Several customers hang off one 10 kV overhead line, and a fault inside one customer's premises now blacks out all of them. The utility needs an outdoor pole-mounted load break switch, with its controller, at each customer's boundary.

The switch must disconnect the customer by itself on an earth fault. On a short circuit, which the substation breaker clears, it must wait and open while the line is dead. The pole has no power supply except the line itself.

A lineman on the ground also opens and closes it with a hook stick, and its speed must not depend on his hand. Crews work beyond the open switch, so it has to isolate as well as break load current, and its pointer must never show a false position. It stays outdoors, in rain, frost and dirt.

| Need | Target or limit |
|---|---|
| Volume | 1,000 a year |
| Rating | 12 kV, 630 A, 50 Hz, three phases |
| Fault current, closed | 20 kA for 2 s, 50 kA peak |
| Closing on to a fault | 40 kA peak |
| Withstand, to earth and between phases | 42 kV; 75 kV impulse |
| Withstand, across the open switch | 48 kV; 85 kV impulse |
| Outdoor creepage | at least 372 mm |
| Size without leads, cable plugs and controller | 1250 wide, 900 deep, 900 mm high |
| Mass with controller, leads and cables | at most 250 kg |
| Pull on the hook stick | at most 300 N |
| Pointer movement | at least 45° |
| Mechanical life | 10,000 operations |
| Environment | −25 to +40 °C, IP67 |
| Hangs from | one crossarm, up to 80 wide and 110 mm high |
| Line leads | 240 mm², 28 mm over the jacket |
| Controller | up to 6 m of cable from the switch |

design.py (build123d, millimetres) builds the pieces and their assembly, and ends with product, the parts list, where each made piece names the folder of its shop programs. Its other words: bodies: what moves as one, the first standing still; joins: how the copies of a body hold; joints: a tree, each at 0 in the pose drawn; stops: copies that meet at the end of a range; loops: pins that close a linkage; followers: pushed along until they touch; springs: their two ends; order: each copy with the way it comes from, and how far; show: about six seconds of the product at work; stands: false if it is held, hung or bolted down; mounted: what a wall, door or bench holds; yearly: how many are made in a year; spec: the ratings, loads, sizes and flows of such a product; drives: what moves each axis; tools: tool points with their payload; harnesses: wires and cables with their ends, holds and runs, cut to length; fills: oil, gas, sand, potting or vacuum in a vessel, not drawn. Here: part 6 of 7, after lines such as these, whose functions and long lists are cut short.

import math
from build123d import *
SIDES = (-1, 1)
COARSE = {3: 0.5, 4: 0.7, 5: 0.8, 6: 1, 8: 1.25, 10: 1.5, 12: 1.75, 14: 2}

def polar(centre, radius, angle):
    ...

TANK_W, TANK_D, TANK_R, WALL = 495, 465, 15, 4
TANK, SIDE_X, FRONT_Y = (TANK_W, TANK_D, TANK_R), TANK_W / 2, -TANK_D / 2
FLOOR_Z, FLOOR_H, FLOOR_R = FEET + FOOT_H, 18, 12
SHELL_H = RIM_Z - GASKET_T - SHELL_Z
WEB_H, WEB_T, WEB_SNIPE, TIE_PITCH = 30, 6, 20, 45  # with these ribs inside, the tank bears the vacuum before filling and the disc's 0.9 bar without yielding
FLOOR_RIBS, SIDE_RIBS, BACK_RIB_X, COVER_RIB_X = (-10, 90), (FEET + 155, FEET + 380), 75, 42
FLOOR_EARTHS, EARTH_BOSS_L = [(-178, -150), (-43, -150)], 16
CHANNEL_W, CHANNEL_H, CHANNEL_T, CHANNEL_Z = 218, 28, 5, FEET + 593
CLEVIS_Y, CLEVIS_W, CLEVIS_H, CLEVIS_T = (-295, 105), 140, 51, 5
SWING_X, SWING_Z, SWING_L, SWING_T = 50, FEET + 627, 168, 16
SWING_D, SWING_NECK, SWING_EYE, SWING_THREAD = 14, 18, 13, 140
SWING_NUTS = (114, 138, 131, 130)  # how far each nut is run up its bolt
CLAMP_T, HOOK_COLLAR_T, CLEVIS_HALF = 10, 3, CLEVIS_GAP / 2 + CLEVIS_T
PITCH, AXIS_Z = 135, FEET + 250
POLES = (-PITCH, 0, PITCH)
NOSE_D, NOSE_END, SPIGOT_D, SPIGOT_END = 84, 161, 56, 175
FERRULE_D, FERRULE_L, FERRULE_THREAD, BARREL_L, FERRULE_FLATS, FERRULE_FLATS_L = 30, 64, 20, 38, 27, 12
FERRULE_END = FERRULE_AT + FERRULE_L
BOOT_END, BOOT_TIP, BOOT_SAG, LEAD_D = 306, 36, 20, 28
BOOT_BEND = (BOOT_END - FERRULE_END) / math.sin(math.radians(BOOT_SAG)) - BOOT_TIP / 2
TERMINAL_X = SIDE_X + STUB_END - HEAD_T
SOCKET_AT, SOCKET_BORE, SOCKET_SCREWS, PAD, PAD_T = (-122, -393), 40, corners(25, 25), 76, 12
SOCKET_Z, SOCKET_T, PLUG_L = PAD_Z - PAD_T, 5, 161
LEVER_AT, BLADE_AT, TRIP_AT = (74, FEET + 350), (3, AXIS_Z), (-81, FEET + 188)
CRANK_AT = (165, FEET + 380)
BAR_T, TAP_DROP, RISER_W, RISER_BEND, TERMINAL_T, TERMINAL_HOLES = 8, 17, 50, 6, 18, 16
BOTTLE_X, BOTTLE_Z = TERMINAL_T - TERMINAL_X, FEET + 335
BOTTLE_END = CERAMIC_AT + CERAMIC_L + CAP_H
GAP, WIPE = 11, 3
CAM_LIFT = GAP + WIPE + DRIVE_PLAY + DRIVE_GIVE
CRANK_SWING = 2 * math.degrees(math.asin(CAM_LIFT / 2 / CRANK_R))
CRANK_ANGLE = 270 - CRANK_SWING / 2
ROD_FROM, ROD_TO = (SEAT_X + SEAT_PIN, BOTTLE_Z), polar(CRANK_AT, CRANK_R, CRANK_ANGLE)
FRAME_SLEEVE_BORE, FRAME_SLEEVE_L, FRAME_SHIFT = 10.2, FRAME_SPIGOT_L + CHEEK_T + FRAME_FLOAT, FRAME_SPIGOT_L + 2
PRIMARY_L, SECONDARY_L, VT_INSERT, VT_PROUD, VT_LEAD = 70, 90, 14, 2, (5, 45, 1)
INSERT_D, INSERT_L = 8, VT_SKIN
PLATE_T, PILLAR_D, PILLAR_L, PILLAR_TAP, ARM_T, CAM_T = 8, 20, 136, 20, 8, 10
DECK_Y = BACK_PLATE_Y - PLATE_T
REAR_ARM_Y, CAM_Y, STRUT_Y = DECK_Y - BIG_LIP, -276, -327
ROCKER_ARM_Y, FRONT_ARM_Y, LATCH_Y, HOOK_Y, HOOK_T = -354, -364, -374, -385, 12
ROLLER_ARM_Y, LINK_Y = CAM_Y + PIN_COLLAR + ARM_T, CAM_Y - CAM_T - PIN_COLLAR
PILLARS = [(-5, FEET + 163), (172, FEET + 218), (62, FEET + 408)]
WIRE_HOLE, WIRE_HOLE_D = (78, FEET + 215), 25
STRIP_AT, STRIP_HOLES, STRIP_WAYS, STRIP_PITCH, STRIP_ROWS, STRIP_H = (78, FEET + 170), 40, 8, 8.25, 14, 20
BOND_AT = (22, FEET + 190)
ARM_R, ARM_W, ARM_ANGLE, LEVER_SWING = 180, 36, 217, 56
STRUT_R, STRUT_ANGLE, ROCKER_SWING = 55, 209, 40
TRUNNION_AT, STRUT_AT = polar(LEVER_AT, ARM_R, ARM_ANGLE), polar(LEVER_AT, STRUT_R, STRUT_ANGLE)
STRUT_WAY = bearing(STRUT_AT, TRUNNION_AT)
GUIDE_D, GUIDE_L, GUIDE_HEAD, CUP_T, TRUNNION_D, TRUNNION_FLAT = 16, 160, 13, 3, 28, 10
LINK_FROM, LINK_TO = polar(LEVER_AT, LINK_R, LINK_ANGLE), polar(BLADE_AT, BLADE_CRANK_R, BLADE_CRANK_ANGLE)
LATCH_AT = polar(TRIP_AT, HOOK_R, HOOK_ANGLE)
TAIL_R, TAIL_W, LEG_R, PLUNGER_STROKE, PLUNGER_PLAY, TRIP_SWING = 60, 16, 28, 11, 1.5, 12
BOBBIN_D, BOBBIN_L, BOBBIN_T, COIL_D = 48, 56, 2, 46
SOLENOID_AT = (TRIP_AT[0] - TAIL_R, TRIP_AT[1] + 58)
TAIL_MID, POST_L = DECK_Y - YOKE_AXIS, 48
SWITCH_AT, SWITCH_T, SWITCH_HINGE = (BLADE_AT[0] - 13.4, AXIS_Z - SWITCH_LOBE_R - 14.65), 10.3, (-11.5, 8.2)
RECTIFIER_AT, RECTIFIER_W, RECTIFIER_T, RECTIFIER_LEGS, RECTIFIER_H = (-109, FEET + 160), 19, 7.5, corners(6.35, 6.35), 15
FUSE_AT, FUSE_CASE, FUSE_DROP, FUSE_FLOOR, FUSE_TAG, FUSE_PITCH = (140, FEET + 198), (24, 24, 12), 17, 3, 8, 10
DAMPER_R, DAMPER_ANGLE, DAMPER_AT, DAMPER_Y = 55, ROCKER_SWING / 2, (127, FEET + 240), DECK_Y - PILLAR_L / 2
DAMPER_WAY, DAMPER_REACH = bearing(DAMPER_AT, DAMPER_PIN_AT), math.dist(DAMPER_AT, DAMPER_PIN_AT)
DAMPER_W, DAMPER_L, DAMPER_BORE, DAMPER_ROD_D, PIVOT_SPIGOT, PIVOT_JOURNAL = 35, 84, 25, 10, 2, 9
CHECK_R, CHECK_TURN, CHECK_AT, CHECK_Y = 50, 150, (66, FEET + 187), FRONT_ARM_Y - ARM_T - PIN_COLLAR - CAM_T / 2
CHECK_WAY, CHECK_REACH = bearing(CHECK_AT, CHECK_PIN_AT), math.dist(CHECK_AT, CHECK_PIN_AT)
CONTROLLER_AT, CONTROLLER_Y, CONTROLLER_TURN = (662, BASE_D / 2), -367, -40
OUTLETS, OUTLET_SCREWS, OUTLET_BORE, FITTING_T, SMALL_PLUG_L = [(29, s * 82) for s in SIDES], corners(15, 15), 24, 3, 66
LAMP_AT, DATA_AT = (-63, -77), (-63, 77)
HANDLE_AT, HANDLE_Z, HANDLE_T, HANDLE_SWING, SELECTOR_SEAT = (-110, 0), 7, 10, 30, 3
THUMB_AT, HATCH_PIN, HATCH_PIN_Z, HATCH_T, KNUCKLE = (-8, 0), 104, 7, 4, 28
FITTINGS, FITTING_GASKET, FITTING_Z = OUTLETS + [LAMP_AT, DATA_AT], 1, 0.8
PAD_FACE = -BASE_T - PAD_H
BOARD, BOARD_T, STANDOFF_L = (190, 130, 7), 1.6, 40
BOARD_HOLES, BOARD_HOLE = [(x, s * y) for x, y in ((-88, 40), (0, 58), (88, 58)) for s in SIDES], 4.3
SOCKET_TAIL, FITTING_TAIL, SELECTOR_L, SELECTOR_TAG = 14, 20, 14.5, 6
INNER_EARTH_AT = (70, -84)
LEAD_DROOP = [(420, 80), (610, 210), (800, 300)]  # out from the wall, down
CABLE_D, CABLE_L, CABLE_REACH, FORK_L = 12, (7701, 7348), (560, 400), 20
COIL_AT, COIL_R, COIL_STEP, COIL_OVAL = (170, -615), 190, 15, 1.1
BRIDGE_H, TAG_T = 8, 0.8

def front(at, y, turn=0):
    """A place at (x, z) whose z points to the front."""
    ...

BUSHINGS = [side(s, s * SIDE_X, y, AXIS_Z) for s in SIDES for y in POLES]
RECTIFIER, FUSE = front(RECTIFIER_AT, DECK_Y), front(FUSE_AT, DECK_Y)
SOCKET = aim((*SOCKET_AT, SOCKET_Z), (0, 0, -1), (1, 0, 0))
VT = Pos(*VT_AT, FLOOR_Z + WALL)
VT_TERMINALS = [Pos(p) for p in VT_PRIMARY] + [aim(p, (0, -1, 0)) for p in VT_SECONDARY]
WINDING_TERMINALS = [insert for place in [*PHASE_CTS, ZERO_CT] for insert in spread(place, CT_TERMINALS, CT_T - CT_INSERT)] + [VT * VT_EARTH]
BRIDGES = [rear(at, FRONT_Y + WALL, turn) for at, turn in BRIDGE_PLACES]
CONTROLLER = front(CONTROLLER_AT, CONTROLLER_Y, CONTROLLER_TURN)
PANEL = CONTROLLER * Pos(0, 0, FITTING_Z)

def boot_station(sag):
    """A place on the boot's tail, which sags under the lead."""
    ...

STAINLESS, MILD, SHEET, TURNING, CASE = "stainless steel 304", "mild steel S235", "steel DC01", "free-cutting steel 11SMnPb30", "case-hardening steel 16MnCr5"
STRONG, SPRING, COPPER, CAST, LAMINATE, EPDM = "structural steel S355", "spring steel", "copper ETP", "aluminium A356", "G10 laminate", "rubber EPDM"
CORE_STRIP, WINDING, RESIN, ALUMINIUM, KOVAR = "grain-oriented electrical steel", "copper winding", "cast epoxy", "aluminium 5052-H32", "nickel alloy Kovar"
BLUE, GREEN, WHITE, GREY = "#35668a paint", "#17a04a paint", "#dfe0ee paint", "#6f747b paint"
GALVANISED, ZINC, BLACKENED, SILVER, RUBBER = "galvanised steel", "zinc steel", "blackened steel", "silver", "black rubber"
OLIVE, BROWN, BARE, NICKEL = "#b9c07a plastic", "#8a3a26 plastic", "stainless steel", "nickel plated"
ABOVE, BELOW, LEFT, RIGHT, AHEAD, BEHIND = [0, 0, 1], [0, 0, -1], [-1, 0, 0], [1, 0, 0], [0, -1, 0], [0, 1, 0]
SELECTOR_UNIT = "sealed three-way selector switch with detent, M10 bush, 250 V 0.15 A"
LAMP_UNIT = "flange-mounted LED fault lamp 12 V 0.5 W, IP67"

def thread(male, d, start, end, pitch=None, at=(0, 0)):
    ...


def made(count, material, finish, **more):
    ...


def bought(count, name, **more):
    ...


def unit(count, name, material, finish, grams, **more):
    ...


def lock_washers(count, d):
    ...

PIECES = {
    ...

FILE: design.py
    "Inner earth screw": bought(1, "ISO7045 M4x8"),
    "Socket gasket": made(2, EPDM, RUBBER),
    "Bezel gasket": made(2, EPDM, RUBBER),
    "Controller socket": unit(2, "circular socket, 7 poles, 500 V 10 A, flange 38", "zinc", NICKEL, 50, threads=[thread(True, 27, 8, 20, 1.5)]),
    "Controller plug": unit(1, "circular cable plug, 7 poles, 500 V 10 A, IP67", "zinc", NICKEL, 85, threads=[thread(False, 27, 8, 20, 1.5)]),
    "Shorting plug": unit(1, "circular cable plug for current transformers, 7 poles, 500 V 10 A, IP67, self-shorting as it is drawn", "zinc", NICKEL, 90, threads=[thread(False, 27, 8, 20, 1.5)]),
    "Lamp bezel": unit(1, LAMP_UNIT, "aluminium", "aluminium", 30),
    "Lamp lens": unit(1, LAMP_UNIT, "PC", "#27351f plastic", 5),
    "Data socket": unit(1, "capped service socket, 4 poles, 30 V 1 A, flange 46", "PA6", "black plastic", 25),
    "Fitting screw": bought(14, "ISO7045 M3x10"),
    "Controller earth washer": bought(1, "ISO7089 M6"),
    "Controller lock washer": lock_washers(1, 6),
    "Controller earth bolt": bought(1, "ISO4017 M6x10"),
    "Legend plate": made(1, ALUMINIUM, WHITE),
    "Legend screw": bought(2, "ISO7045 M3x8"),
    "Selector": unit(1, SELECTOR_UNIT, "PA6", "black plastic", 9.5, threads=[thread(True, 10, 0.5, 8, 0.75)]),
    "Selector shaft": unit(1, SELECTOR_UNIT, "PA6", "white plastic", 0.8),
    "Selector nut": unit(1, SELECTOR_UNIT, "brass", NICKEL, 2.1, threads=[thread(False, 10, 0, 2.5, 0.75)]),
    "Reset handle": made(1, "aluminium 6061-T6", WHITE),
    "Handle screw": bought(1, "ISO4026 M4x8"),
    "Hatch gasket": made(1, "foam", RUBBER),
    "Hatch": made(1, CAST, GREY),
    "Hatch pin": bought(1, "ISO2338 4x50"),
    "Thumb screw": unit(1, "knurled thumb screw M5 x 12, head 14", STAINLESS, BARE, 11, threads=[thread(True, 5, 0, -12)]),
}
PHASES = (1, 2, 3)


def some(name, *numbers):
    return [f"{name}-{k}" for k in numbers]


def every(*names):
    return [copy for name in names for copy in some(name, *range(1, PIECES[name][0] + 1))]


def nth(k, *names):
    return [f"{name}-{k}" for name in names]


def both(k, name):
    return some(name, 2 * k - 1, 2 * k)


def xyz(at, y):
    return [at[0], y, at[1]]


def spot(place, *offset):
    return list((place * Pos(*offset)).position)


def way(angle, length=1):
    return xyz(polar((0, 0), length, angle), 0)


BODIES = {
    "tank": ["Tank floor-1"],
    "lever": every("Lever spindle", "Charging arm", "Main lever", "Lever washer", "Lever lock washer", "Lever bolt") + nth(5, "Crank pin", "Crank clip"),
    "lever damper": ["Lever damper-1"],
    "lever damper rod": ["Lever damper rod-1"],
    "trunnion": ["Trunnion-1", "Spring cup-2"],
    "strut": nth(1, "Spring guide", "Spring cup", "Main spring"),
    "rocker": every("Rocker hub", "Hub bush", "Rocker cam", "Opening ramp", "Rocker arm", "Strut pin") + nth(3, "Crank pin", "Crank clip"),
    "damper": every("Damper body", "Gallery plate", "Damper pivot", "Damper ring", "Damper cap", "Damper seal", "Damper washer"),
    "piston": every("Damper rod", "Damper valve", "Damper eye", "Damper pin", "Eye pin"),
    "link": every("Blade link", "Link bush"),
    "blades": nth(1, "Blade spindle", "Blade crank", "Latch arm", "Latch spacer", "Switch cam", "Coupling", "Coupling pin", "Insulating shaft", "Pointer", "Spindle washer", "Spindle lock washer", "Spindle bolt")
    + some("Crank pin", 2, 4) + some("Crank clip", 2, 4) + some("Shaft journal", 1, 2) + every("Blade", "Blade spacer", "Blade spring", "Blade washer", "Blade bolt", "Blade nut"),
    "cranks": nth(1, "Crank spindle", "Roller arm", "Crank pin", "Crank clip", "Crank shaft") + nth(2, "Coupling", "Coupling pin")
    + some("Shaft journal", 3, 4) + every("Pole crank", "Shaft sleeve") + some("Rod pin", 4, 5, 6) + some("Rod clip", 4, 5, 6),
    "cam roller": nth(1, "Roller", "Needle bearing"),
    "latch roller": nth(2, "Roller", "Needle bearing"),
    **{f"rod {k}": nth(k, "Insulating rod", "Spring seat", "Rod pin", "Rod clip") for k in PHASES},
    **{f"stem {k}": nth(k, "Moving stem", "Bellows shield", "Stem clamp", "Stem screw", "Stud nut", "Drive stud", "Stud collar", "Contact spring") + nth(k + 3, "Contact")
       + some("Link washer", 2 * k - 1, 2 * k) + some("Link bolt", 2 * k - 1, 2 * k) for k in PHASES},
    "trip": every("Trip spindle", "Trip hook", "Trip tail", "Trip lever", "Pull ring") + nth(2, "Spindle washer", "Spindle lock washer", "Spindle bolt"),
    "plunger": every("Solenoid plunger", "Push rod", "Push rod clip"),
    "auxiliary": ["Auxiliary lever-1"],
    "selector": every("Selector shaft", "Reset handle", "Handle screw"),
    "hatch": ["Hatch-1"],
    "thumb screw": ["Thumb screw-1"],
    **{f"{name.lower()} {k}": nth(k, name) for name in ("Swing bolt", "Swing nut") for k in (1, 2, 3, 4)},
    **{f"clamp plate {k}": nth(k, "Clamp plate") for k in (1, 2)},
}

# What is welded to each shell, by the side it comes from
ON_END = [(LEFT, nth(1, "Side rib") + some("Collar", 1, 2, 3) + some("Faced boss", *range(1, 10)) + some("Guard lug", 1, 2, 3, 4)),
          (RIGHT, some("Weld boss", *range(6, 10)) + some("Wall rib", 3, 4)), (AHEAD, some("Faced boss", 19, 21) + ["Rear frame boss-1"]), (BEHIND, nth(1, "Frame boss", "Tie bridge"))]
ON_SHELL = [(RIGHT, nth(2, "Side rib") + some("Collar", 4, 5, 6) + some("Faced boss", *range(10, 19)) + some("Guard lug", 5, 6, 7, 8)),
            (LEFT, some("Weld boss", *range(10, 16)) + some("Wall rib", 5, 6) + some("Port boss", 2, 3)), (AHEAD, some("Faced boss", 20, 22) + some("Wall rib", 7, 8) + ["Rear frame boss-2", "Cover seat-1"]),
            (BEHIND, ["Frame boss-2", "Relief seat-1", *some("Tie bridge", 2, 3, 4, 5)])]
ON_FLOOR = every("Floor stud", "Earth boss") + some("Wall rib", 1, 2)
SUPPLY_COIL = every("Supply former", "Supply secondary", "Supply screen", "Supply barrier", "Supply primary")


def joined(how, host, guests):
    return [[guest, host, how] for guest in guests]


def paired(how, guests, hosts):
    return [[guest, host, how] for guest, host in zip(guests, hosts, strict=True)]


JOINS = [
    # Screws and nuts in the gas that have no spring washer, the stud collars, the push rod and the clamp screws are set with thread-locking compound
    *joined("weld", "Tank floor-1", every("Tank shell", "Tank end", "Foot") + ON_FLOOR),
    *joined("weld", "Tank end-1", nth(1, "Tank shell", "Rim ring", "Rim band", "Cover seat") + [copy for _, group in ON_END for copy in group]),
    *joined("weld", "Tank shell-1", every("Rim ring", "Rim band") + [copy for _, group in ON_SHELL for copy in group]),
    *joined("weld", "Rim band-1", ["Rim band-2", "Port boss-1", *some("Weld boss", 1, 3)]),
    *joined("weld", "Rim band-2", some("Weld boss", 2, 4)),
    *joined("weld", "Rim ring-1", every("Lid stud")),
    *joined("weld", "Lid-1", every("Lid rib", "Cage stud")),
    *joined("weld", "Hanger channel-1", every("Hanger front plate", "Hanger rear plate", "Clevis cheek")),
    *paired("weld", every("Hook collar"), every("Hook bolt")),
    *paired("weld", every("Guard strut"), some("Guard rail", 1, 1, 2, 2)),
    *paired("glue", every("Boot"), every("Bushing")),
    *paired("press", every("Key pin"), every("Bushing rod")),
    *paired("glue", every("Phase winding", "Zero winding") + SUPPLY_COIL[1:], every("Phase core", "Zero core") + SUPPLY_COIL[:-1]),  # wound on and bonded by the resin
    *paired("overmould", every("Phase casting", "Zero casting"), every("Phase winding", "Zero winding")),
    *[[casting, terminal, "overmould"] for k, casting in enumerate(every("Phase casting", "Zero casting"), 1) for terminal in both(k, "Winding terminal")],
    *[["Supply casting-1", insert, "overmould"] for insert in every("Supply core", "Core band", "Supply primary", "Supply lead", "Supply terminal") + ["Winding terminal-9"]],
    *[[rail, sheet, "glue"] for rail in every("Bottle beam", "Hinge rail", "Tie rail", "Stay rail") for sheet in every("Frame cheek", "Phase barrier")],
    *joined("glue", "Insulating shaft-1", some("Shaft journal", 1, 2)),
    *joined("glue", "Crank shaft-1", some("Shaft journal", 3, 4) + every("Pole crank")),
    *paired("glue", every("Shaft sleeve"), some("Pole crank", 2, 3)),
    *paired("braze", every("Contact"), every("Fixed electrode", "Moving stem")),
    *paired("braze", every("Fixed cap", "Ceramic", "Vapour shield"), every("Fixed electrode", "Fixed cap", "Fixed cap")),
    *paired("braze", every("End cap", "Bellows", "Bellows shield"), every("Ceramic", "End cap", "Moving stem")),  # each bellows is brazed to its moving shield too
    *paired("glue", every("Stem guide"), every("End cap")),
    *[join for k in PHASES for join in joined("press", f"Riser-{k}", both(k, "Riser nut"))],
    *paired("clamp", every("Stem clamp"), every("Moving stem")),
    *paired("braze", every("Jaw", "Hinge plate"), every("Jaw foot", "Hinge foot")),
    *joined("weld", "Back plate-1", every("Bearing neck", "Spring post", "Trip stop") + some("Stop pin", 1, 2)),
    *joined("weld", "Front plate-1", some("Stop pin", 3, 4) + ["Damper post-1"]),
    *paired("press", every("Spindle bush"), 3 * ["Back plate-1"] + every("Bearing neck", "Front plate", "Front plate", "Lever boss")),
    *paired("press", every("Trip bush"), every("Back plate", "Front plate")),
    *paired("weld", ["Charging arm-2", "Roller arm-1", "Trip tail-1"], every("Lever spindle", "Crank spindle", "Trip spindle")),
    *joined("weld", "Rocker hub-1", every("Rocker cam", "Rocker arm")),
    ["Opening ramp-1", "Rocker cam-1", "weld"],
    *joined("press", "Rocker hub-1", every("Hub bush")),
    ["Spring cup-1", "Spring guide-1", "press"],
    *[[pin, plate, "press"] for pin in every("Strut pin") for plate in every("Rocker cam", "Rocker arm")],
    *paired("press", every("Damper bush"), every("Back plate", "Front plate")),
    *joined("weld", "Damper body-1", every("Damper pivot", "Gallery plate")),
    *paired("glue", every("Damper washer"), every("Damper cap")),
    *joined("press", "Damper rod-1", every("Damper pin", "Eye pin")),
    *joined("press", "Blade link-1", every("Link bush")),
    ["Solenoid coil-1", "Solenoid bobbin-1", "glue"],  # wound on and varnished
    *joined("weld", "Blade spindle-1", every("Blade crank", "Switch cam")),
    *paired("press", every("Latch arm", "Trip hook"), every("Blade spindle", "Trip spindle")),  # two flats carry the torque of each
    *paired("stake", every("Crank pin"), every("Roller arm", "Latch arm", "Rocker cam", "Blade crank") + ["Charging arm-2"]),  # pressed in, then riveted
    *paired("press", every("Needle bearing", "Coupling pin"), every("Roller", "Coupling")),
    *joined("weld", "Cover-1", every("Lever boss", "Socket pad", "Flange stud", "Cover rib") + ["Weld boss-5"]),
    *paired("press", every("Lever seal", "Spindle seal"), 2 * ["Lever boss-1"] + 2 * every("Pointer flange", "Trip flange")),
    ["Seal retainer-1", "Lever boss-1", "press"],
    ["Cover gasket-1", "Cover seat-1", "glue"],
    ["Pull ring-1", "Trip lever-1", "linked"],
    *joined("press", "Controller bell-1", every("Bell insert")),  # melted in
    ["Hatch gasket-1", "Controller base-1", "glue"],
    ["Hatch pin-1", "Controller base-1", "press"],
]


def joint(kind, name, on, at, axis, limits, **more):
    return {"name": name, "type": kind, "on": on, "moves": name, "at": at, "axis": axis, **({"range": limits} if limits else {}), **more}


def hinge(name, on, at, y, limits=None, **more):
    return joint("hinge", name, on, xyz(at, y), AHEAD, limits, **more)


THUMB_TURNS = 16 * 360
JOINTS = [
    hinge("lever", "tank", LEVER_AT, DECK_Y, [-LEVER_SWING, 0], after={"rocker": 0}, holds_by=["Charging arm-2", "Stop pin-4"]),  # the main spring holds it past centre on either pin
    hinge("lever damper", "tank", CHECK_AT, CHECK_Y),
    joint("slide", "lever damper rod", "lever damper", xyz(CHECK_AT, CHECK_Y), way(CHECK_WAY), None),
    hinge("trunnion", "lever", TRUNNION_AT, STRUT_Y),
    joint("slide", "strut", "trunnion", xyz(TRUNNION_AT, STRUT_Y), way(STRUT_WAY), None),
    hinge("rocker", "tank", LEVER_AT, STRUT_Y, [-ROCKER_SWING, 0], after={"plunger": PLUNGER_STROKE, "lever": 0}),  # thrown by the main spring; charged, it rests on the hook, 1.6 degrees off its stop
    hinge("damper", "tank", DAMPER_AT, DAMPER_Y),
    joint("slide", "piston", "damper", xyz(DAMPER_AT, DAMPER_Y), way(DAMPER_WAY), None),
    hinge("link", "rocker", LINK_FROM, LINK_Y),
    hinge("blades", "tank", BLADE_AT, DECK_Y),
    hinge("cranks", "tank", CRANK_AT, DECK_Y, [0, CRANK_SWING]),
    hinge("cam roller", "cranks", ROD_TO, CAM_Y),
    hinge("latch roller", "blades", LATCH_AT, HOOK_Y),
    *[joint("slide", f"rod {k}", "tank", xyz(ROD_FROM, y), RIGHT, [0, CAM_LIFT]) for k, y in zip(PHASES, POLES)],
    *[joint("slide", f"stem {k}", "tank", [BOTTLE_X + BOTTLE_END, y, BOTTLE_Z], RIGHT, [0, CAM_LIFT - WIPE]) for k, y in zip(PHASES, POLES)],
    hinge("trip", "tank", TRIP_AT, DECK_Y, [0, TRIP_SWING]),
    joint("slide", "plunger", "tank", xyz(SOLENOID_AT, TAIL_MID), BELOW, [-PLUNGER_PLAY, PLUNGER_STROKE]),
    hinge("auxiliary", "tank", (SWITCH_AT[0] + SWITCH_HINGE[0], SWITCH_AT[1] + SWITCH_HINGE[1]), DECK_Y - SWITCH_T / 2, [0, 6]),
    joint("hinge", "selector", "tank", spot(CONTROLLER, *HANDLE_AT), AHEAD, [-HANDLE_SWING, HANDLE_SWING], holds_by=every("Selector shaft", "Selector")),
    joint("screw", "thumb screw", "tank", spot(CONTROLLER, *THUMB_AT), AHEAD, [0, THUMB_TURNS], pitch=COARSE[5], comes_out=True),
    joint("hinge", "hatch", "tank", spot(CONTROLLER, HATCH_PIN, 0, HATCH_PIN_Z), way(CONTROLLER_TURN + 90), [0, 150], after={"thumb screw": THUMB_TURNS}, holds_by="hand"),
    *[hinge(f"swing bolt {2 * k + 1}", "tank", (-SWING_X, SWING_Z), y, [-29, 115], holds_by="hand") for k, y in enumerate(CLEVIS_Y)],
    *[hinge(f"swing bolt {2 * k + 2}", "tank", (SWING_X, SWING_Z), y, [-115, 29], holds_by="hand", after={f"clamp plate {k + 1}.slide": 100}) for k, y in enumerate(CLEVIS_Y)],
    *[joint("turn-slide", f"clamp plate {k + 1}", f"swing bolt {2 * k + 2}", [SWING_X, y, CHANNEL_Z + CLEVIS_H], ABOVE,
            {"slide": [0, SWING_Z + SWING_NUTS[2 * k + 1] - CHANNEL_Z - CLEVIS_H - CLAMP_T], "turn": sorted([270 * SIDES[k], -40 * SIDES[k]])},
            holds_by="hand", after={f"swing bolt {2 * k + 1}": 115}) for k, y in enumerate(CLEVIS_Y)],
    *[joint("screw", f"swing nut {k + 1}", f"swing bolt {k + 1}", [SIDES[k % 2] * SWING_X, CLEVIS_Y[k // 2], SWING_Z + z], ABOVE,
            [360 * (end - z) / COARSE[SWING_D] for end in (SWING_L - SWING_THREAD, SWING_L)], pitch=COARSE[SWING_D], comes_out=True) for k, z in enumerate(SWING_NUTS)],
]


def put(names, source=ABOVE, travel=60):
    return {"put": names, "from": source, "travel": travel}


def stacked(source, travel, *layers):
    return [put(names, source, travel) for names in layers]


def lowered(names, *moves):
    """Comes down through the tank's mouth; the moves count from its place outward."""
    return {"put": names, "path": [*moves, [0, 0, SHELL_H + 40]]}


def group(name, first, *steps):
    return {"group": name, "steps": [{"put": first}, *steps]}


def in_place(how, *layers):
    return [{"put": names, "in_place": how} for names in layers]


def tank_steps():
    return [
        {"put": ["Tank floor-1"]}, put(every("Foot"), BELOW, 20), put(ON_FLOOR),
        put(["Tank shell-1"]), put(["Tank end-1"], LEFT, 120),
        *[lowered(names, [50 * v for v in source]) for sides in zip(ON_END, ON_SHELL) for source, names in sides],
        put(["Rim ring-1"]), put(["Rim band-1"], LEFT, 260), put(["Rim band-2"], RIGHT, 260),
        put(some("Weld boss", 1, 2), AHEAD), put(some("Weld boss", 3, 4), BEHIND), put(["Port boss-1"], LEFT),  # machined now, before the lid's studs go on
        put(every("Lid stud")), put(["Wall grommet-1"], AHEAD),
    ]


def transformer_steps():
    steps = []
    for k, (core, winding, casting) in enumerate(zip(*[every(f"Phase {part}", f"Zero {part}") for part in ("core", "winding", "casting")]), 1):
        inward = LEFT if k in PHASES else RIGHT
        steps += [group(f"current transformer {k}", [core], *in_place("wound", [winding]), put(both(k, "Winding terminal"), inward), *in_place("poured", [casting]), put(both(k, "Winding screw"), inward)),
                  lowered([f"@current transformer {k}"], [(45 if k in PHASES else 95) * v for v in inward])]
    return steps + [
        *[lowered(some(name, *numbers), [inward, 0, 0]) for name in ("Wall washer", "Wall bolt") for numbers, inward in ((range(1, 5), 45), (range(5, 11), -45))],
        group("supply transformer", SUPPLY_COIL[:1], *in_place("wound", *[[layer] for layer in SUPPLY_COIL[1:]]),
              put(["Supply core-1"], AHEAD), put(["Supply core-2"], BEHIND), *in_place("tied", ["Core band-1"]),
              *stacked(ABOVE, 60, both(1, "Supply lead"), both(1, "Supply terminal")), *stacked(AHEAD, 60, some("Supply lead", 3, 4, 5), both(2, "Supply terminal") + ["Winding terminal-9"]),
              *in_place("poured", ["Supply casting-1"]), put(both(1, "Supply screw")), put(both(2, "Supply screw") + ["Winding screw-9"], AHEAD)),
        *[lowered(names) for names in (["@supply transformer"], every("Floor washer"), every("Floor nut"), every("Tag washer"), every("Tag bolt"))],
    ]


def pole_steps(k):
    heads, nuts = (BEHIND, AHEAD) if k == 1 else (AHEAD, BEHIND)
    return [
        group(f"stem {k}", nth(k, "Moving stem"), put(nth(k + 3, "Contact"), LEFT), *stacked(RIGHT, 100, nth(k, "Bellows shield"), nth(k, "Bellows"), nth(k, "End cap"))),
        group(f"stud {k}", nth(k, "Drive stud"), *stacked(LEFT, 80, nth(k, "Spring seat"), nth(k, "Contact spring"), nth(k, "Stud collar"), nth(k, "Stud nut"))),
        group(f"bottle {k}", nth(k, "Fixed electrode"),
              *stacked(RIGHT, 130, nth(k, "Fixed cap"), nth(k, "Vapour shield"), nth(k, "Contact"), nth(k, "Ceramic"), [f"@stem {k}"], nth(k, "Stem guide"), nth(k, "Bottle stay"), nth(k, "Stem clamp")),
              put(nth(k, "Stem screw"), AHEAD), put(nth(k, "Foil link"), AHEAD), *stacked(BELOW, 30, both(k, "Link washer"), both(k, "Link bolt")),
              *stacked(RIGHT, 80, [f"@stud {k}"], nth(k, "Insulating rod"), nth(k, "Pole crank")),
              put(some("Rod pin", k, k + 3), BEHIND), put(some("Rod clip", k, k + 3), LEFT, 12)),
        group(f"disconnector {k}", nth(k, "Hinge foot"), put(nth(k, "Hinge plate"), RIGHT), put(nth(k + 3, "Blade"), BEHIND),
              *stacked(AHEAD, 60, both(k, "Blade spacer"), nth(k, "Blade")), *stacked(heads, 60, both(k, "Blade spring"), both(k, "Blade washer"), both(k, "Blade bolt")), put(both(k, "Blade nut"), nuts)),
    ]


def frame_steps():
    steps = [put(every("Bottle beam", "Hinge rail", "Tie rail", "Stay rail"), AHEAD)]
    for k in reversed(PHASES):
        steps += [*stacked(AHEAD, 380, nth(k, "Bottle terminal"), [f"@disconnector {k}"], [f"@bottle {k}"]),
                  *stacked(LEFT, 70, nth(k, "Bottle washer") + both(k, "Hinge washer") + both(k, "Stay washer"), nth(k, "Bottle screw") + both(k, "Hinge bolt") + both(k, "Stay bolt")),
                  *stacked(RIGHT, 20, both(k, "Rail washer"), both(k, "Rail nut")),
                  put(nth(k - 1, "Phase barrier", "Shaft sleeve") if k > 1 else ["Frame cheek-1"], AHEAD, 280)]
    return [
        *[step for k in PHASES for step in pole_steps(k)],
        group("frame", ["Frame cheek-2"], *steps,  # a gauge on the front cheek sets the hinge plates before their bolts are tightened
              put(every("Insulating shaft", "Crank shaft"), BEHIND, 400), put(some("Shaft journal", 1, 3), AHEAD), put(some("Shaft journal", 2, 4), BEHIND)),
        lowered(["@frame"], [0, FRAME_SHIFT, 0]),
        *[lowered(names, [0, 50, 0]) for names in (both(1, "Frame washer"), every("Front frame bolt"))],
        *[lowered(names, [0, -50, 0]) for names in (every("Frame spacer"), both(2, "Frame washer"), every("Rear frame bolt"))],
        lowered(every("Pad washer")), lowered(every("Pad bolt")),
    ]


def bushing_steps(n, source, *more):
    return [group(f"bushing {n}", nth(n, "Bushing rod"), *stacked(source, 300, nth(n, "Key pin", "Rod seal"), nth(n, "Bushing")),
                  *stacked(source, 50, nth(n, "Rod cushion"), nth(n, "Rod washer"), nth(n, "Disc spring"), nth(n + 6, "Disc spring"), nth(n, "Rod nut")), *more),
            *stacked(source, 240, nth(n, "Bushing seal"), [f"@bushing {n}"], nth(n, "Clamp cushion"), nth(n, "Bushing clamp"), some("Clamp screw", 3 * n - 2, 3 * n - 1, 3 * n))]


def supply_steps():
    """Before the frame, while hand and torque wrench have the whole tank."""
    return [
        *[step for k in PHASES for step in bushing_steps(k, LEFT)],
        *[group(f"riser {k}", nth(k, "Riser"), {"put": both(k, "Riser nut"), "path": [[0, 0, -4], [-30, 0, 0]]}) for k in PHASES],
        *[lowered(names, [50, 0, 0]) for names in (*[[f"@riser {k}"] for k in PHASES], every("Terminal washer")[:6], every("Riser bolt"), every("Tap screw"))],
    ]


def load_steps():
    """Each jaw is centred on its rod in a gauge, and goes in with the bushing."""
    steps = []
    for k in PHASES:
        jaw = stacked(LEFT, 30, [f"@jaw {k}"], both(k + 3, "Terminal washer"), both(k, "Terminal screw"))
        steps += [group(f"jaw {k}", nth(k, "Jaw foot"), put(nth(k, "Jaw"), LEFT)), *bushing_steps(k + 3, RIGHT, *jaw)]
    return steps


def lead_steps():
    """Each ferrule is crimped on its lead at the bench and screwed on with it; then the boot is slid down the lead."""
    return [step for n in range(1, 7) for step in stacked(LEFT if n in PHASES else RIGHT, 160, nth(n, "Lead ferrule"), nth(n, "Boot"))]


def damper_steps():
    ends, across = (way(DAMPER_WAY), way(DAMPER_WAY, -1)), way(DAMPER_WAY + 90)
    return [
        *[group(f"damper cap {k}", nth(k, "Damper cap"), *stacked(ends[k % 2], 40, nth(k, "Damper seal"), nth(k, "Damper washer"))) for k in (1, 2)],
        group("piston", ["Damper rod-1"], put(["Damper valve-1"], ends[1], 120), put(["Damper pin-1"], AHEAD)),
        group("damper", ["Damper body-1"], put(["Damper pivot-1"], AHEAD), put(["Damper pivot-2"], BEHIND), put(["Gallery plate-1"], across),
              *stacked(ends[1], 40, ["Damper ring-2"], ["@damper cap 2"]),
              *stacked(ends[0], 120, ["@piston"], ["Damper ring-1"], ["@damper cap 1"], ["Damper eye-1"]), put(["Eye pin-1"], across)),
    ]


def solenoid_steps():
    return [
        group("coil", ["Solenoid bobbin-1"], *in_place("wound", ["Solenoid coil-1"])),
        group("plunger", ["Solenoid plunger-1"], put(["Push rod-1"], BELOW)),
        group("solenoid", ["Solenoid yoke-1"], put(["@coil"], AHEAD), put(["Solenoid pole-1"], ABOVE, 90), put(["Solenoid nut-1"], BELOW), put(["@plunger"], ABOVE, 100), put(["Push rod clip-1"], LEFT, 40)),
    ]


def mechanism_steps():
    return [
        *damper_steps(), *solenoid_steps(),
        group("link", ["Blade link-1"], put(every("Link bush"), AHEAD)),
        *[group(f"roller {k}", nth(k, "Roller"), put(nth(k, "Needle bearing"), AHEAD)) for k in (1, 2)],
        group("crank spindle", ["Crank spindle-1"], *stacked(AHEAD, 40, ["Roller arm-1"], ["Crank pin-1"], ["@roller 1"]), put(["Crank clip-1"], LEFT, 18)),
        group("latch", ["Latch arm-1"], *stacked(AHEAD, 40, ["Crank pin-2"], ["@roller 2"]), put(["Crank clip-2"], LEFT, 18)),
        group("blade spindle", ["Blade spindle-1"], *stacked(BEHIND, 100, ["Blade crank-1"], ["Switch cam-1"]), put(["Crank pin-4"], AHEAD)),
        group("rocker", ["Rocker hub-1"], put(["Rocker cam-1"], BEHIND, 40), *stacked(AHEAD, 40, ["Rocker arm-1"], ["Opening ramp-1"]),  # hardened now, before bushes and pin go in
              put(["Hub bush-1"], BEHIND, 40), put(["Hub bush-2", "Crank pin-3"], AHEAD, 40)),
        group("strut", ["Spring guide-1"], *stacked(way(STRUT_WAY), GUIDE_L, ["Spring cup-1"], ["Main spring-1"], ["Spring cup-2"], ["Trunnion-1"])),
        group("lever spindle", ["Lever spindle-1"], *stacked(AHEAD, 150, ["Charging arm-2"], ["Crank pin-5"])),
        group("trip spindle", ["Trip spindle-1"], put(["Trip tail-1"], BEHIND)),
        group("front plate", ["Front plate-1"], *stacked(BEHIND, 60, some("Stop pin", 3, 4) + ["Damper post-1"], some("Spindle bush", 5, 6) + nth(2, "Trip bush", "Damper bush"))),
        group("mechanism", ["Back plate-1"],
              put(every("Bearing neck"), BEHIND, 40), put(some("Stop pin", 1, 2) + every("Spring post", "Trip stop"), AHEAD), put(["Spindle bush-4"], BEHIND, 40),
              *stacked(AHEAD, 80, some("Spindle bush", 1, 2, 3) + nth(1, "Trip bush", "Damper bush"), every("Auxiliary switch", "Auxiliary lever"),
                       ["@solenoid"], every("Terminal strip", "Coil rectifier", "Supply fuse", "Plate grommet", "Bonding washer"),
                       every("Auxiliary screw", "Strip screw", "Rectifier screw", "Fuse screw", "Bonding screw"),
                       ["Charging arm-1"], ["@crank spindle"], ["@blade spindle"]),
              *stacked(BEHIND, 60, every("Solenoid lock washer"), every("Solenoid screw", "Coupling")), put(["Coupling pin-1"], RIGHT), put(["Coupling pin-2"], way(CRANK_ANGLE)),
              *stacked(AHEAD, 240, ["@rocker"], ["@link"]), put(some("Crank clip", 3, 4), LEFT, 18),
              {"put": ["@strut"], "path": [[0, -9, 0], way(STRUT_WAY, 30), [0, -240, 0]]},
              {"put": ["@damper"], "path": [[0, -PIVOT_JOURNAL - 0.5, 0], [60, 0, 0], [0, -240, 0]]},
              *stacked(AHEAD, 260, every("Strut pin"), ["@lever spindle"], ["@latch"], ["Latch spacer-1"], ["@trip spindle"], ["Trip spring-1"], ["Trip hook-1"], every("Pillar")),
              put(every("Lever damper", "Lever damper rod"), AHEAD, 160), put(["Crank clip-5"], LEFT, 18),
              *stacked(BEHIND, 40, some("Plate flat washer", 1, 2, 3), some("Plate washer", 1, 2, 3), some("Plate bolt", 1, 2, 3)),
              *stacked(AHEAD, 160, ["@front plate"], some("Plate flat washer", 4, 5, 6), some("Plate washer", 4, 5, 6), some("Plate bolt", 4, 5, 6)),
              put(["Crank clip-6"], way(CHECK_WAY, -1), 40)),
        *stacked(AHEAD, 100, ["@mechanism"], some("Plate flat washer", 7, 8, 9, 10), some("Plate washer", 7, 8, 9, 10), some("Plate bolt", 7, 8, 9, 10)),
    ]


def closing_steps():
    return [
        group("cover", ["Cover-1"], put(every("Lever boss", "Flange stud") + ["Weld boss-5"], AHEAD), put(["Socket pad-1"], BELOW),
              *stacked(BEHIND, 240, every("Cover rib"), ["Spindle bush-7"]), *stacked(AHEAD, 30, ["Lever seal-1"], ["Lever seal-2"], ["Seal retainer-1"])),
        *[group(name.lower(), every(name), *stacked(BEHIND, 60, nth(k, "Spindle seal", "Flange seal"), nth(k + 2, "Spindle seal"))) for k, name in ((1, "Pointer flange"), (2, "Trip flange"))],
        group("trip lever", ["Pull ring-1"], {"put": ["Trip lever-1"], "along": "Pull ring-1"}),  # the ring is sprung open for this, then closed and butt-welded
        *stacked(AHEAD, 280, ["Cover seal-1", "Cover gasket-1"], ["@cover"]),
        *[{"put": every(name)[:3], "path": [[0, -30, 0], [0, 0, -120]]} for name in ("Cover washer", "Cover lock washer", "Cover bolt")],
        *stacked(AHEAD, 280, every("Cover washer")[3:], every("Cover lock washer")[3:], every("Cover bolt")[3:]),
        *stacked(AHEAD, 60, ["@pointer flange"], ["@trip flange"], every("Flange nut"), ["@trip lever"], ["Pointer-1"],
                 every("Spindle washer", "Stop washer"), every("Spindle lock washer"), every("Spindle bolt", "Stop bolt"),
                 ["Main lever-1"], ["Lever washer-1"], ["Lever lock washer-1"], ["Lever bolt-1"]),
        *stacked(BELOW, 40, ["Socket seal-1"], ["Switch socket-1"], every("Socket screw")),
        *stacked(BEHIND, 40, ["Relief seal-1"], ["Bursting disc-1"], ["Relief ring-1"], every("Relief lock washer"), every("Relief bolt")),
        put(["Fill valve-1", "Density gauge-1"], RIGHT, 30), *stacked(LEFT, 30, ["Earth washer-1"], ["Earth bolt-1"]),
        group("lid", ["Lid-1"], put(every("Lid rib", "Cage stud"), BELOW),  # painted now; the bag leaves its foil last of all
              *stacked(BELOW, 60, ["Desiccant bag-1"], ["Desiccant cage-1"], every("Cage washer"), every("Cage nut"))),
        *stacked(ABOVE, 60, ["Lid seal-1", "Rain gasket-1"], ["@lid"], every("Lifting bracket"), every("Lid washer"), every("Lid lock washer"), every("Lid nut")),
    ]


def hanger_steps():
    steps = [
        *[group(f"hook {k}", nth(k, "Hook bolt"), put(nth(k, "Hook collar"), source)) for k, source in ((1, AHEAD), (2, BEHIND))],
        group("hanger", ["Hanger channel-1"], put(every("Hanger front plate", "Hanger rear plate"), BELOW), put(every("Clevis cheek")),  # galvanised now, with nothing else on it
              *stacked(AHEAD, 20, ["Nameplate-1"], every("Nameplate rivet")), put(every("Swing bolt")),
              put(every("Hanger pin"), AHEAD), put(every("Pin washer"), BEHIND, 20), put(every("Split pin"), ABOVE, 30), put(["@hook 1"], BEHIND), put(["@hook 2"], AHEAD),
              *stacked(AHEAD, 40, ["Hook nut-1"], ["Hook nut-3"]), *stacked(BEHIND, 40, ["Hook nut-2"], ["Hook nut-4"]), *stacked(ABOVE, SWING_L, every("Clamp plate"), every("Swing nut"))),
        put(["@hanger"], ABOVE, 120),
        *[put(both(k, name), source, 40) for k, source in ((1, AHEAD), (2, BEHIND)) for name in ("Hanger washer", "Hanger lock washer", "Hanger bolt")],
    ]
    for k, source in ((1, LEFT), (2, RIGHT)):
        steps += [group(f"guard {k}", nth(k, "Guard rail"), put(nth(2 * k - 1, "Guard strut"), AHEAD), put(nth(2 * k, "Guard strut"), BEHIND)), put([f"@guard {k}"], source, 320)]
    for first, source in ((1, AHEAD), (2, BEHIND)):
        steps += [put(some(name, *range(first, 9, 2)), source, 40) for name in ("Guard washer", "Guard lock washer", "Guard bolt")]
    return steps


def controller_steps():
    return [
        group("bell", ["Controller bell-1"], put(every("Bell insert"), AHEAD)),
        group("controller", ["Controller base-1"],
              *stacked(AHEAD, 60, every("Socket gasket", "Bezel gasket"), every("Controller socket", "Data socket", "Legend plate", "Hatch gasket", "Controller earth washer"),
                       every("Lamp bezel", "Lamp lens", "Controller lock washer"),
                       every("Fitting screw", "Legend screw", "Controller earth bolt"), ["Hatch-1"]),
              put(["Hatch pin-1"], way(CONTROLLER_TURN + 90), 54), put(every("Selector", "Selector shaft"), BEHIND),
              *stacked(AHEAD, 60, ["Selector nut-1"], ["Reset handle-1"], ["Thumb screw-1"]), put(["Handle screw-1"], way(CONTROLLER_TURN + 90), 15),
              *stacked(BEHIND, 80, every("Setting board", "Inner earth washer"), every("Setting screw", "Inner earth screw", "Standoff"), ["Controller board-1"], every("Board screw")),
              *stacked(BEHIND, 130, ["Bell gasket-1"], ["@bell"]), put(every("Bell screw"), AHEAD)),
        put(["@controller"], AHEAD, 300), put(["Switch plug-1"], BELOW, 40), put(every("Controller plug", "Shorting plug"), AHEAD),
    ]


def lead(k, s):
    """A 240 mm2 tail, crimped in its ferrule; the lineman joins its far end to the line."""
    place = BUSHINGS[k - 1]
    boot = [place * Pos(0, 0, NOSE_END) * boot_station(sag) for sag in (BOOT_SAG / 2, BOOT_SAG)]
    droop = [spot(place, 0, -drop, out) for out, drop in LEAD_DROOP]
    net, mouth = f"line {k}", FERRULE_END
    return {
        "name": f"Lead {k}",
        "after": f"Lead ferrule-{k}",
        "ends": {"ferrule": {"on": f"Lead ferrule-{k}", "by": "ferrule", "at": spot(place, 0, 0, mouth - BARREL_L), "out": [s, 0, 0]},
                 "jacket": {"by": "strip", "at": spot(place, 0, 0, mouth), "along": [s, 0, 0]},
                 "line": {"by": "open", "at": droop[-1], "out": way(90 + 66 * s)}},
        "holds": {"boot": {"by": f"Boot-{k}", "at": spot(boot[1], 0, 0, 0), "along": way(90 - (90 + BOOT_SAG) * s), "after": f"Boot-{k}"}},
        "runs": [["ferrule", BARREL_L - 5, "jacket"], ["jacket", round(BOOT_BEND * math.radians(BOOT_SAG)), spot(boot[0], 0, 0, 0), "boot", 581, *droop[:-1], "line"]],
        "wires": [[net, "ferrule.1", "jacket.1", "240 mm2 bare"]],
        "cables": [{"kind": "1x240 overhead cable, XLPE 12 kV", "d": LEAD_D, "from": "jacket", "to": "line", "cores": [[net, "1", "1", "black", 630]]}],
    }


def curve(*poles):
    return [list(Bezier(*poles) @ (k / 16)) for k in range(1, 16)]

def coiled(k):
    coil = []
    for angle in range(0, 4 * 360 + 61, 12):
        turns = angle / 360
        x, y = polar((0, 0), COIL_R + COIL_STEP * (2 * abs(turns - 2) + 1 - k), 180 + angle)
        layer = min(max(8 * (turns - 1.7), 0), 1)
        coil.append([COIL_AT[0] + x + 25 * math.sin(math.pi * turns / 2) ** 2 * layer, COIL_AT[1] + y * COIL_OVAL, CABLE_D / 2 + (CABLE_D + 1) * layer])
    fork, first, last, plug = Vector(spot(SOCKET, 0, 0, PLUG_L + FORK_L)), Vector(coil[0]), Vector(coil[-1]), Vector(spot(PANEL, *OUTLETS[k], SMALL_PLUG_L))
    fall = curve(fork, (fork.X, fork.Y, first.Z), first + (0, 140, 0), first)
    rise = curve(last, last + (last - Vector(coil[-2])).normalized() * 200, (plug.X, plug.Y - CABLE_REACH[k], -plug.Z / 2), plug + (0, -150, 0), plug)
    return {"via": ["fork", CABLE_L[k], *fall, *coil, *rise, f"plug {k + 1}"], "dressed": True}


POWER_CORES = [("L", "brown", 0.1), ("N", "blue", 0.1), ("TRIP", "red", 0.5), ("GND", "black", 0.5), ("OPEN", "white", 0.01), ("PE", "green-yellow", 0)]
MEASURING_CORES = [("IA", "brown", 5), ("IB", "black", 5), ("IC", "grey", 5), ("IN", "blue", 5), ("I0", "white", 1), ("I0N", "violet", 1)]
CONTROL_CABLES = {
    "name": "Control cables",
    "ends": {"switch": {"on": "Switch socket-1", "drawn": "Switch plug-1", "by": "M40 14", "at": spot(SOCKET, 0, 0, PLUG_L), "out": BELOW},
             **{f"plug {k}": {"on": f"Controller socket-{k}", "drawn": plug, "by": "M23 7", "at": spot(PANEL, *at, SMALL_PLUG_L), "out": AHEAD, "keyed": "turned keyways"}
                for k, (at, plug) in enumerate(zip(OUTLETS, every("Controller plug", "Shorting plug")), 1)}},
    "holds": {"fork": {"at": spot(SOCKET, 0, 0, PLUG_L + FORK_L), "along": BELOW}},
    "runs": [["switch", FORK_L, "fork"], coiled(0), coiled(1)],
    "cables": [{"kind": "6x1.5 screened outdoor control cable", "d": CABLE_D, "from": "switch", "to": f"plug {k + 1}",
                "cores": [[net, str(6 * k + n), str(n), colour, amps] for n, (net, colour, amps) in enumerate(cores, 1)]}
               for k, cores in enumerate((POWER_CORES, MEASURING_CORES))],
}


def sleeved(*via):
    return {"via": list(via), "cover": "braid"}


def strip_row(s):
    return {"on": "Terminal strip-1", "by": "spring", "at": xyz(polar(STRIP_AT, s * STRIP_ROWS / 2, 90), DECK_Y - STRIP_H), "out": AHEAD, "row": RIGHT, "pitch": STRIP_PITCH}


def supply_end(k, out, row):
    return {"on": f"Supply terminal-{k}", "by": "ring M5", "at": spot(VT * VT_TERMINALS[k - 1], 0, 0, VT_PROUD), "out": out, "row": row}


def winding_end(k, out=BELOW):
    place = WINDING_TERMINALS[k - 1]
    return {"on": f"Winding terminal-{k}", "by": "ring M4", "at": spot(place, 0, 0, INSERT_L), "out": out, "row": list(place.z_axis.direction)}


def floor_end(k):
    return {"on": f"Earth boss-{k}", "by": "ring M8", "at": [*FLOOR_EARTHS[k - 1], FLOOR_Z + WALL + EARTH_BOSS_L], "out": AHEAD, "row": ABOVE}


def rib_tie(s, y):
    """On the lower rib of a side wall, ahead of the current transformer at y."""
    return {"tie": f"Wall rib-{4 + s}", "at": [s * (SIDE_X - WALL - WEB_H + 6), y - TIE_PITCH, SIDE_RIBS[0] + WEB_T / 2 + 4.5], "along": AHEAD}


def primary_tap(k, s):
    """Joins the supply transformer to the riser of an outer phase."""
    return {
        "name": f"Primary tap {k}",
        "after": "Tap screw-2",
        "ends": {"riser": {"on": f"Riser-{2 + s}", "by": "ring M5", "at": [BAR_T - TERMINAL_X, s * PITCH, AXIS_Z - TAP_DROP], "out": BELOW, "row": RIGHT}, "transformer": supply_end(k, [0, s, 0], ABOVE)},
        "runs": [["riser", 70, "transformer"]],
        "wires": [[f"line {2 + s}", "riser.1", "transformer.1", "1.5 mm2 silicone red", 0.02]],
    }


STRIP_CORES = POWER_CORES[:2] + MEASURING_CORES
CT_ENDS = [f"{ct} {end}" for ct in "ABC0" for end in ("S1", "S2")]
TANK_WIRING = {
    "name": "Transformer wiring",
    "after": "Tag bolt-2",
    "ends": {**{name: winding_end(k) for k, name in enumerate(CT_ENDS, 1)},
             "live": supply_end(3, LEFT, AHEAD), "neutral": supply_end(4, RIGHT, AHEAD), "strip": {**strip_row(1), "after": "Plate bolt-10"},
             "core": winding_end(9, RIGHT), "star earth": floor_end(1), "supply earth": floor_end(2)},
    "holds": {**{f"rib {phase}": rib_tie(1, y) for phase, y in zip("ABC", POLES)}, "rib 0": rib_tie(-1, 0), "rib end": rib_tie(-1, POLES[0]),
              **{f"bridge {k}": {"tie": f"Tie bridge-{k}", "at": spot(place, 0, 0, BRIDGE_H + 4.5), "along": list(-place.y_axis.direction)} for k, place in enumerate(BRIDGES, 1)},
              "wall": {"by": "Wall grommet-1", "at": xyz(WIRE_HOLE, FRONT_Y + WALL / 2), "along": AHEAD}},
    "runs": [*[[name, 78, f"rib {name[0]}"] for name in CT_ENDS],
             sleeved("rib C", 137, "rib B", 137, "rib A", 130, [225, -217, FLOOR_Z + 90], "bridge 4", 120, "bridge 5"),
             sleeved("rib 0", 137, "rib end", 120, [-225, -217, FLOOR_Z + 90], "bridge 1", 112, "bridge 2", 92, "bridge 3", 90, "bridge 5"),
             ["live", 148, "bridge 1"], ["neutral", 140, "bridge 2"], ["core", 140, "bridge 2"], ["star earth", 100, "bridge 1"], ["supply earth", 110, "bridge 2"],
             sleeved("bridge 5", 93, xyz(polar(WIRE_HOLE, 20, -90), FRONT_Y + 24), "wall", 144, *[xyz(WIRE_HOLE, DECK_Y - out) for out in (8, 50)], "strip")],
    "wires": [*[[net, f"{start}.1", f"strip.{n}", f"1.5 mm2 PTFE {colour}", amps]
                for n, ((net, colour, amps), start) in enumerate(zip(STRIP_CORES, ("live", "neutral", "A S1", "B S1", "C S1", "A S2", "0 S1", "0 S2")), 1)],
              ["IN", "C S2.1", "B S2.1", "1.5 mm2 PTFE blue", 5], ["IN", "B S2.1", "A S2.1", "1.5 mm2 PTFE blue", 5],
              # Each secondary circuit is earthed once, here in the tank, whatever is unplugged
              ["IN>PE", "C S2.1", "star earth.1", "1.5 mm2 PTFE green-yellow"], ["I0N>PE", "0 S2.1", "star earth.1", "1.5 mm2 PTFE green-yellow"],
              ["N>PE", "neutral.1", "supply earth.1", "2.5 mm2 PTFE green-yellow"], ["PE", "core.1", "supply earth.1", "1.5 mm2 PTFE green-yellow"]],
}
AUXILIARY = front(SWITCH_AT, DECK_Y - SWITCH_T / 2)
LOOM_Y = -345
PAIR = {"by": "Mini-Fit 2x6", "at": spot(SOCKET, 0, 0, -SOCKET_TAIL - 55), "row": BEHIND}  # passes through the socket's bore, so that the cover comes off with no wire cut
MECHANISM_WIRING = {
    "name": "Mechanism wiring",
    "after": "Plate bolt-10",
    "ends": {"socket": {**PAIR, "out": ABOVE, "mates": "Socket tail.pair", "after": "Switch socket-1"},
             "strip": strip_row(-1),
             "coil": {"on": "Solenoid coil-1", "by": "lead", "at": xyz(polar(SOLENOID_AT, 18, -90), TAIL_MID - COIL_D / 2), "out": AHEAD},
             "rectifier": {"on": "Coil rectifier-1", "by": "solder", "at": spot(RECTIFIER, 0, 0, RECTIFIER_H), "out": AHEAD,
                           "pins": {pin: spot(RECTIFIER, *at, RECTIFIER_H) for pin, at in zip(("AC1", "plus", "minus", "AC2"), RECTIFIER_LEGS)}},
             "fuse": {"on": "Supply fuse-1", "by": "solder", "at": spot(FUSE, 0, -FUSE_DROP, FUSE_CASE[2] + FUSE_TAG), "out": AHEAD, "row": RIGHT, "pitch": FUSE_PITCH},
             "common": {"on": "Auxiliary switch-1", "by": "solder", "at": spot(AUXILIARY, -9, -16), "out": BELOW},
             "contacts": {"on": "Auxiliary switch-1", "by": "solder", "at": spot(AUXILIARY, 21.9, 1.5), "out": RIGHT, "row": ABOVE, "pitch": 6},
             "bond": {"on": "Bonding screw-1", "by": "ring M4", "at": xyz(BOND_AT, DECK_Y), "out": BELOW, "row": AHEAD}},
    "holds": {"pillar": {"by": "tape", "on": "Pillar-1", "at": xyz(polar(PILLARS[0], PILLAR_D / 2 + 6, 90), LOOM_Y), "along": LEFT},
              "fork": {"at": [PILLARS[0][0] + 50, LOOM_Y + 12, STRIP_AT[1] + 3], "along": LEFT},
              "branch": {"at": [TRIP_AT[0] + 10, LOOM_Y - 8, TRIP_AT[1] - 24], "along": LEFT}},
    "runs": [sleeved("strip", 68, "fork", 52, "pillar", 70, "branch", 150, [SOCKET_AT[0], LOOM_Y - 8, TRIP_AT[1]], "socket"),
             ["coil", 120, "branch"], ["contacts", 120, "pillar"], ["bond", 110, "pillar"],
             ["common", 125, xyz(BOND_AT, DECK_Y - 50), "pillar"], sleeved("rectifier", 100, "branch"), ["fuse", 125, "fork"]],
    "wires": [*[[net, f"strip.{n}", f"socket.{n + 4 * (n > 2)}", f"1.5 mm2 PTFE {colour}", amps] for n, (net, colour, amps) in enumerate(STRIP_CORES[1:], 2)],
              ["L", "strip.1", "fuse.1", "1.5 mm2 PTFE brown", 0.1], ["L", "fuse.2", "socket.1", "1.5 mm2 PTFE brown", 0.1],
              ["TRIP", "socket.3", "rectifier.AC1", "0.75 mm2 PTFE red", 0.5], ["CLOSED", "rectifier.AC2", "contacts.1", "0.75 mm2 PTFE orange", 0.5],
              ["COIL+", "rectifier.plus", "coil.1", "0.75 mm2 PTFE pink", 0.5], ["COIL-", "coil.2", "rectifier.minus", "0.75 mm2 PTFE grey", 0.5],
              ["GND", "common.1", "socket.4", "0.75 mm2 PTFE black", 0.5], ["OPEN", "contacts.2", "socket.5", "0.75 mm2 PTFE white", 0.01],
              ["PE", "bond.1", "socket.6", "1.5 mm2 PTFE green-yellow"]],
}
SOCKET_TAIL_WIRING = {
    "name": "Socket tail",
    "after": "Switch socket-1",
    "ends": {"socket": {"on": "Switch socket-1", "by": "solder", "at": spot(SOCKET, 0, 0, -SOCKET_TAIL), "out": ABOVE, "row": RIGHT, "pitch": 2.5},
             "pair": {**PAIR, "out": BELOW, "mates": "Mechanism wiring.socket"}},
    "runs": [sleeved("socket", 45, "pair")],
    "wires": [[net, f"socket.{n}", f"pair.{n}", f"1.5 mm2 PTFE {colour}", amps] for n, (net, colour, amps) in enumerate(POWER_CORES + MEASURING_CORES, 1)],
}
SETTING_LEAD = [("SDA", "green", 0.01), ("+3V3", "red", 0.03), ("SCL", "yellow", 0.01), ("GND", "black", 0.03)]
LAMP_LEAD = [("+12V", "red", 0.05), ("LAMP", "black", 0.05)]
DATA_LEAD = [("TXD", "yellow", 0.01), ("RXD", "green", 0.01), ("GND", "black", 0.01), ("SERVICE", "white", 0.01)]
SELECTOR_LEAD = [("RESET", "yellow", 0.01), ("GND", "black", 0.01), ("BLOCK", "white", 0.01)]


def inside(*place):
    return spot(CONTROLLER, *place)


def solder_cups(copy, at, z, cups):
    """The back of a fitting in the controller's base; cups: where its pins stand round its middle."""
    return {"on": copy, "by": "solder", "at": inside(*at, z), "out": BEHIND, "pins": {str(n): inside(at[0] + x, at[1] + y, z) for n, (x, y) in enumerate(cups, 1)}}


def pin_circle(radius, count):
    return [polar((0, 0), radius, 360 * k / count) for k in range(count)]


def header(reference):
    return {"board": "Controller board-1", "ref": reference}


def over_edge(x, y):
    return inside(x, y, PAD_FACE - STANDOFF_L - 22)


def board_lead(name, fitting, reference, cores, size, *via, **holds):
    """From a fitting in the base, round the board's edge, to its header."""
    return {"name": name, "after": "Board screw-1", "ends": {"fitting": fitting, "board": header(reference)}, "holds": holds,
            "runs": [{"via": ["fitting", *via, "board"], "cover": "ties" if len(cores) > 4 else "twisted"}],
            "wires": [[net, f"fitting.{n}", f"board.{n}", f"{size} {colour}", amps] for n, (net, colour, amps) in enumerate(cores, 1)]}


CONTROLLER_WIRING = [
    {"name": "Controller power", "after": "Board screw-1",
     "ends": {"socket": solder_cups("Controller socket-1", OUTLETS[0], FITTING_Z - SOCKET_TAIL, pin_circle(6, 6)), "mains": header("J1"), "trip": header("J2"),
              "earth": {"on": "Inner earth screw-1", "by": "ring M4", "at": inside(*INNER_EARTH_AT, PAD_FACE), "out": way(CONTROLLER_TURN + 180), "row": BEHIND}},
     "holds": {"fork": {"at": inside(*OUTLETS[0], -45), "along": BEHIND}},
     "runs": [["socket", 30, "fork"], {"via": ["fork", 85, over_edge(40, -78), "mains"], "cover": "sleeve"}, ["fork", 75, over_edge(20, -78), "trip"], ["fork", 60, "earth"]],
     "wires": [[net, f"socket.{n}", end, f"{1.5 if net == 'PE' else 0.75} mm2 flex 600 V {colour}", amps]
               for n, ((net, colour, amps), end) in enumerate(zip(POWER_CORES, ("mains.1", "mains.2", "trip.1", "trip.2", "trip.3", "earth.1")), 1)]},
    board_lead("Controller currents", solder_cups("Controller socket-2", OUTLETS[1], FITTING_Z - SOCKET_TAIL, pin_circle(6, 6)), "J3", MEASURING_CORES, "1.5 mm2 flex", 66),
    board_lead("Lamp lead", solder_cups("Lamp bezel-1", LAMP_AT, FITTING_Z - FITTING_TAIL, pin_circle(3, 2)), "J4", LAMP_LEAD, "AWG24", 95, over_edge(*LAMP_AT)),
    board_lead("Service lead", solder_cups("Data socket-1", DATA_AT, FITTING_Z - FITTING_TAIL, pin_circle(4, 4)), "J5", DATA_LEAD, "AWG24", 95, over_edge(*DATA_AT)),
    board_lead("Selector lead", solder_cups("Selector-1", HANDLE_AT, -SELECTOR_SEAT - SELECTOR_L - SELECTOR_TAG, [polar((0, 0), r, a) for r, a in ((10.75, -15), (5, 15), (10.75, 45))]),
               "J6", SELECTOR_LEAD, "AWG24", 95, over_edge(-104, 0)),
    board_lead("Setting lead", {"board": "Setting board-1", "ref": "J1"}, "J7", SETTING_LEAD, "AWG24", 58, inside(-20, 42, -16), "standoff", 92, inside(-22, 76, -50), over_edge(-28, 75),
               standoff={"tie": "Standoff-3", "at": inside(BOARD_HOLES[3][0] - 5.8, BOARD_HOLES[3][1], PAD_FACE - 15), "along": BEHIND}),
]

# Supplies and loads:
#   12 kV, 630 A from the line: leads 1 to 3, bushings, bottles, foil links, blades, bushings, leads 4 to 6.
#   10 kV, 15 mA from risers A and C: primary taps, supply transformer.
#   220 V, 0.1 A from that transformer, its neutral and screen earthed: transformer wiring, strip, a resettable fuse, mechanism wiring, socket tail, power cable, controller.
#   6 A for 50 ms from the controller's capacitor, which the 48 V module charges to 44 V: power cable, rectifier, solenoid, auxiliary switch, which cuts it and reports "open".
#   5 A and 1 A from the current transformers, earthed in the tank: strip, measuring cable, controller's inputs; either end of the cable shorts them as it is drawn.
#   In the controller: 220 V through a 0.5 A fuse to the 48 V, 10 W module; from it, or from the capacitor while the line is dead,
#   12 V, 0.5 A for the trip relay and the lamp, and 3.3 V for the processor, the setting board, the selector and the service port.
product = {
    "name": "Outdoor pole-mounted vacuum load break switch, 12 kV 630 A",
    "yearly": 1000,
    "pieces": {name: entry if "bought" in entry else {"folder": name.lower().replace(" ", "_"), **entry} for name, (_, entry) in PIECES.items()},
    "bodies": BODIES,
    "joins": JOINS,
    "joints": JOINTS,
    "stops": [
        {"joint": "lever", "at": 0, "between": ["Charging arm-2", "Stop pin-3"]},
        {"joint": "lever", "at": -LEVER_SWING, "between": ["Charging arm-2", "Stop pin-4"]},
        {"joint": "rocker", "at": 0, "between": ["Rocker cam-1", "Stop pin-1"]},
        {"joint": "rocker", "at": -ROCKER_SWING, "between": ["Rocker cam-1", "Stop pin-2"]},
        {"joint": "trip", "at": 0, "between": ["Trip lever-1", "Weld boss-5"]},
        {"joint": "trip", "at": TRIP_SWING, "between": ["Trip tail-1", "Trip stop-1"]},
        {"joint": "plunger", "at": -PLUNGER_PLAY, "between": ["Push rod clip-1", "Solenoid pole-1"]},
        {"joint": "plunger", "at": PLUNGER_STROKE, "between": ["Solenoid plunger-1", "Solenoid pole-1"]},
        *[{"joint": f"stem {k}", "at": 0, "between": some("Contact", k + 3, k)} for k in PHASES],
    ],
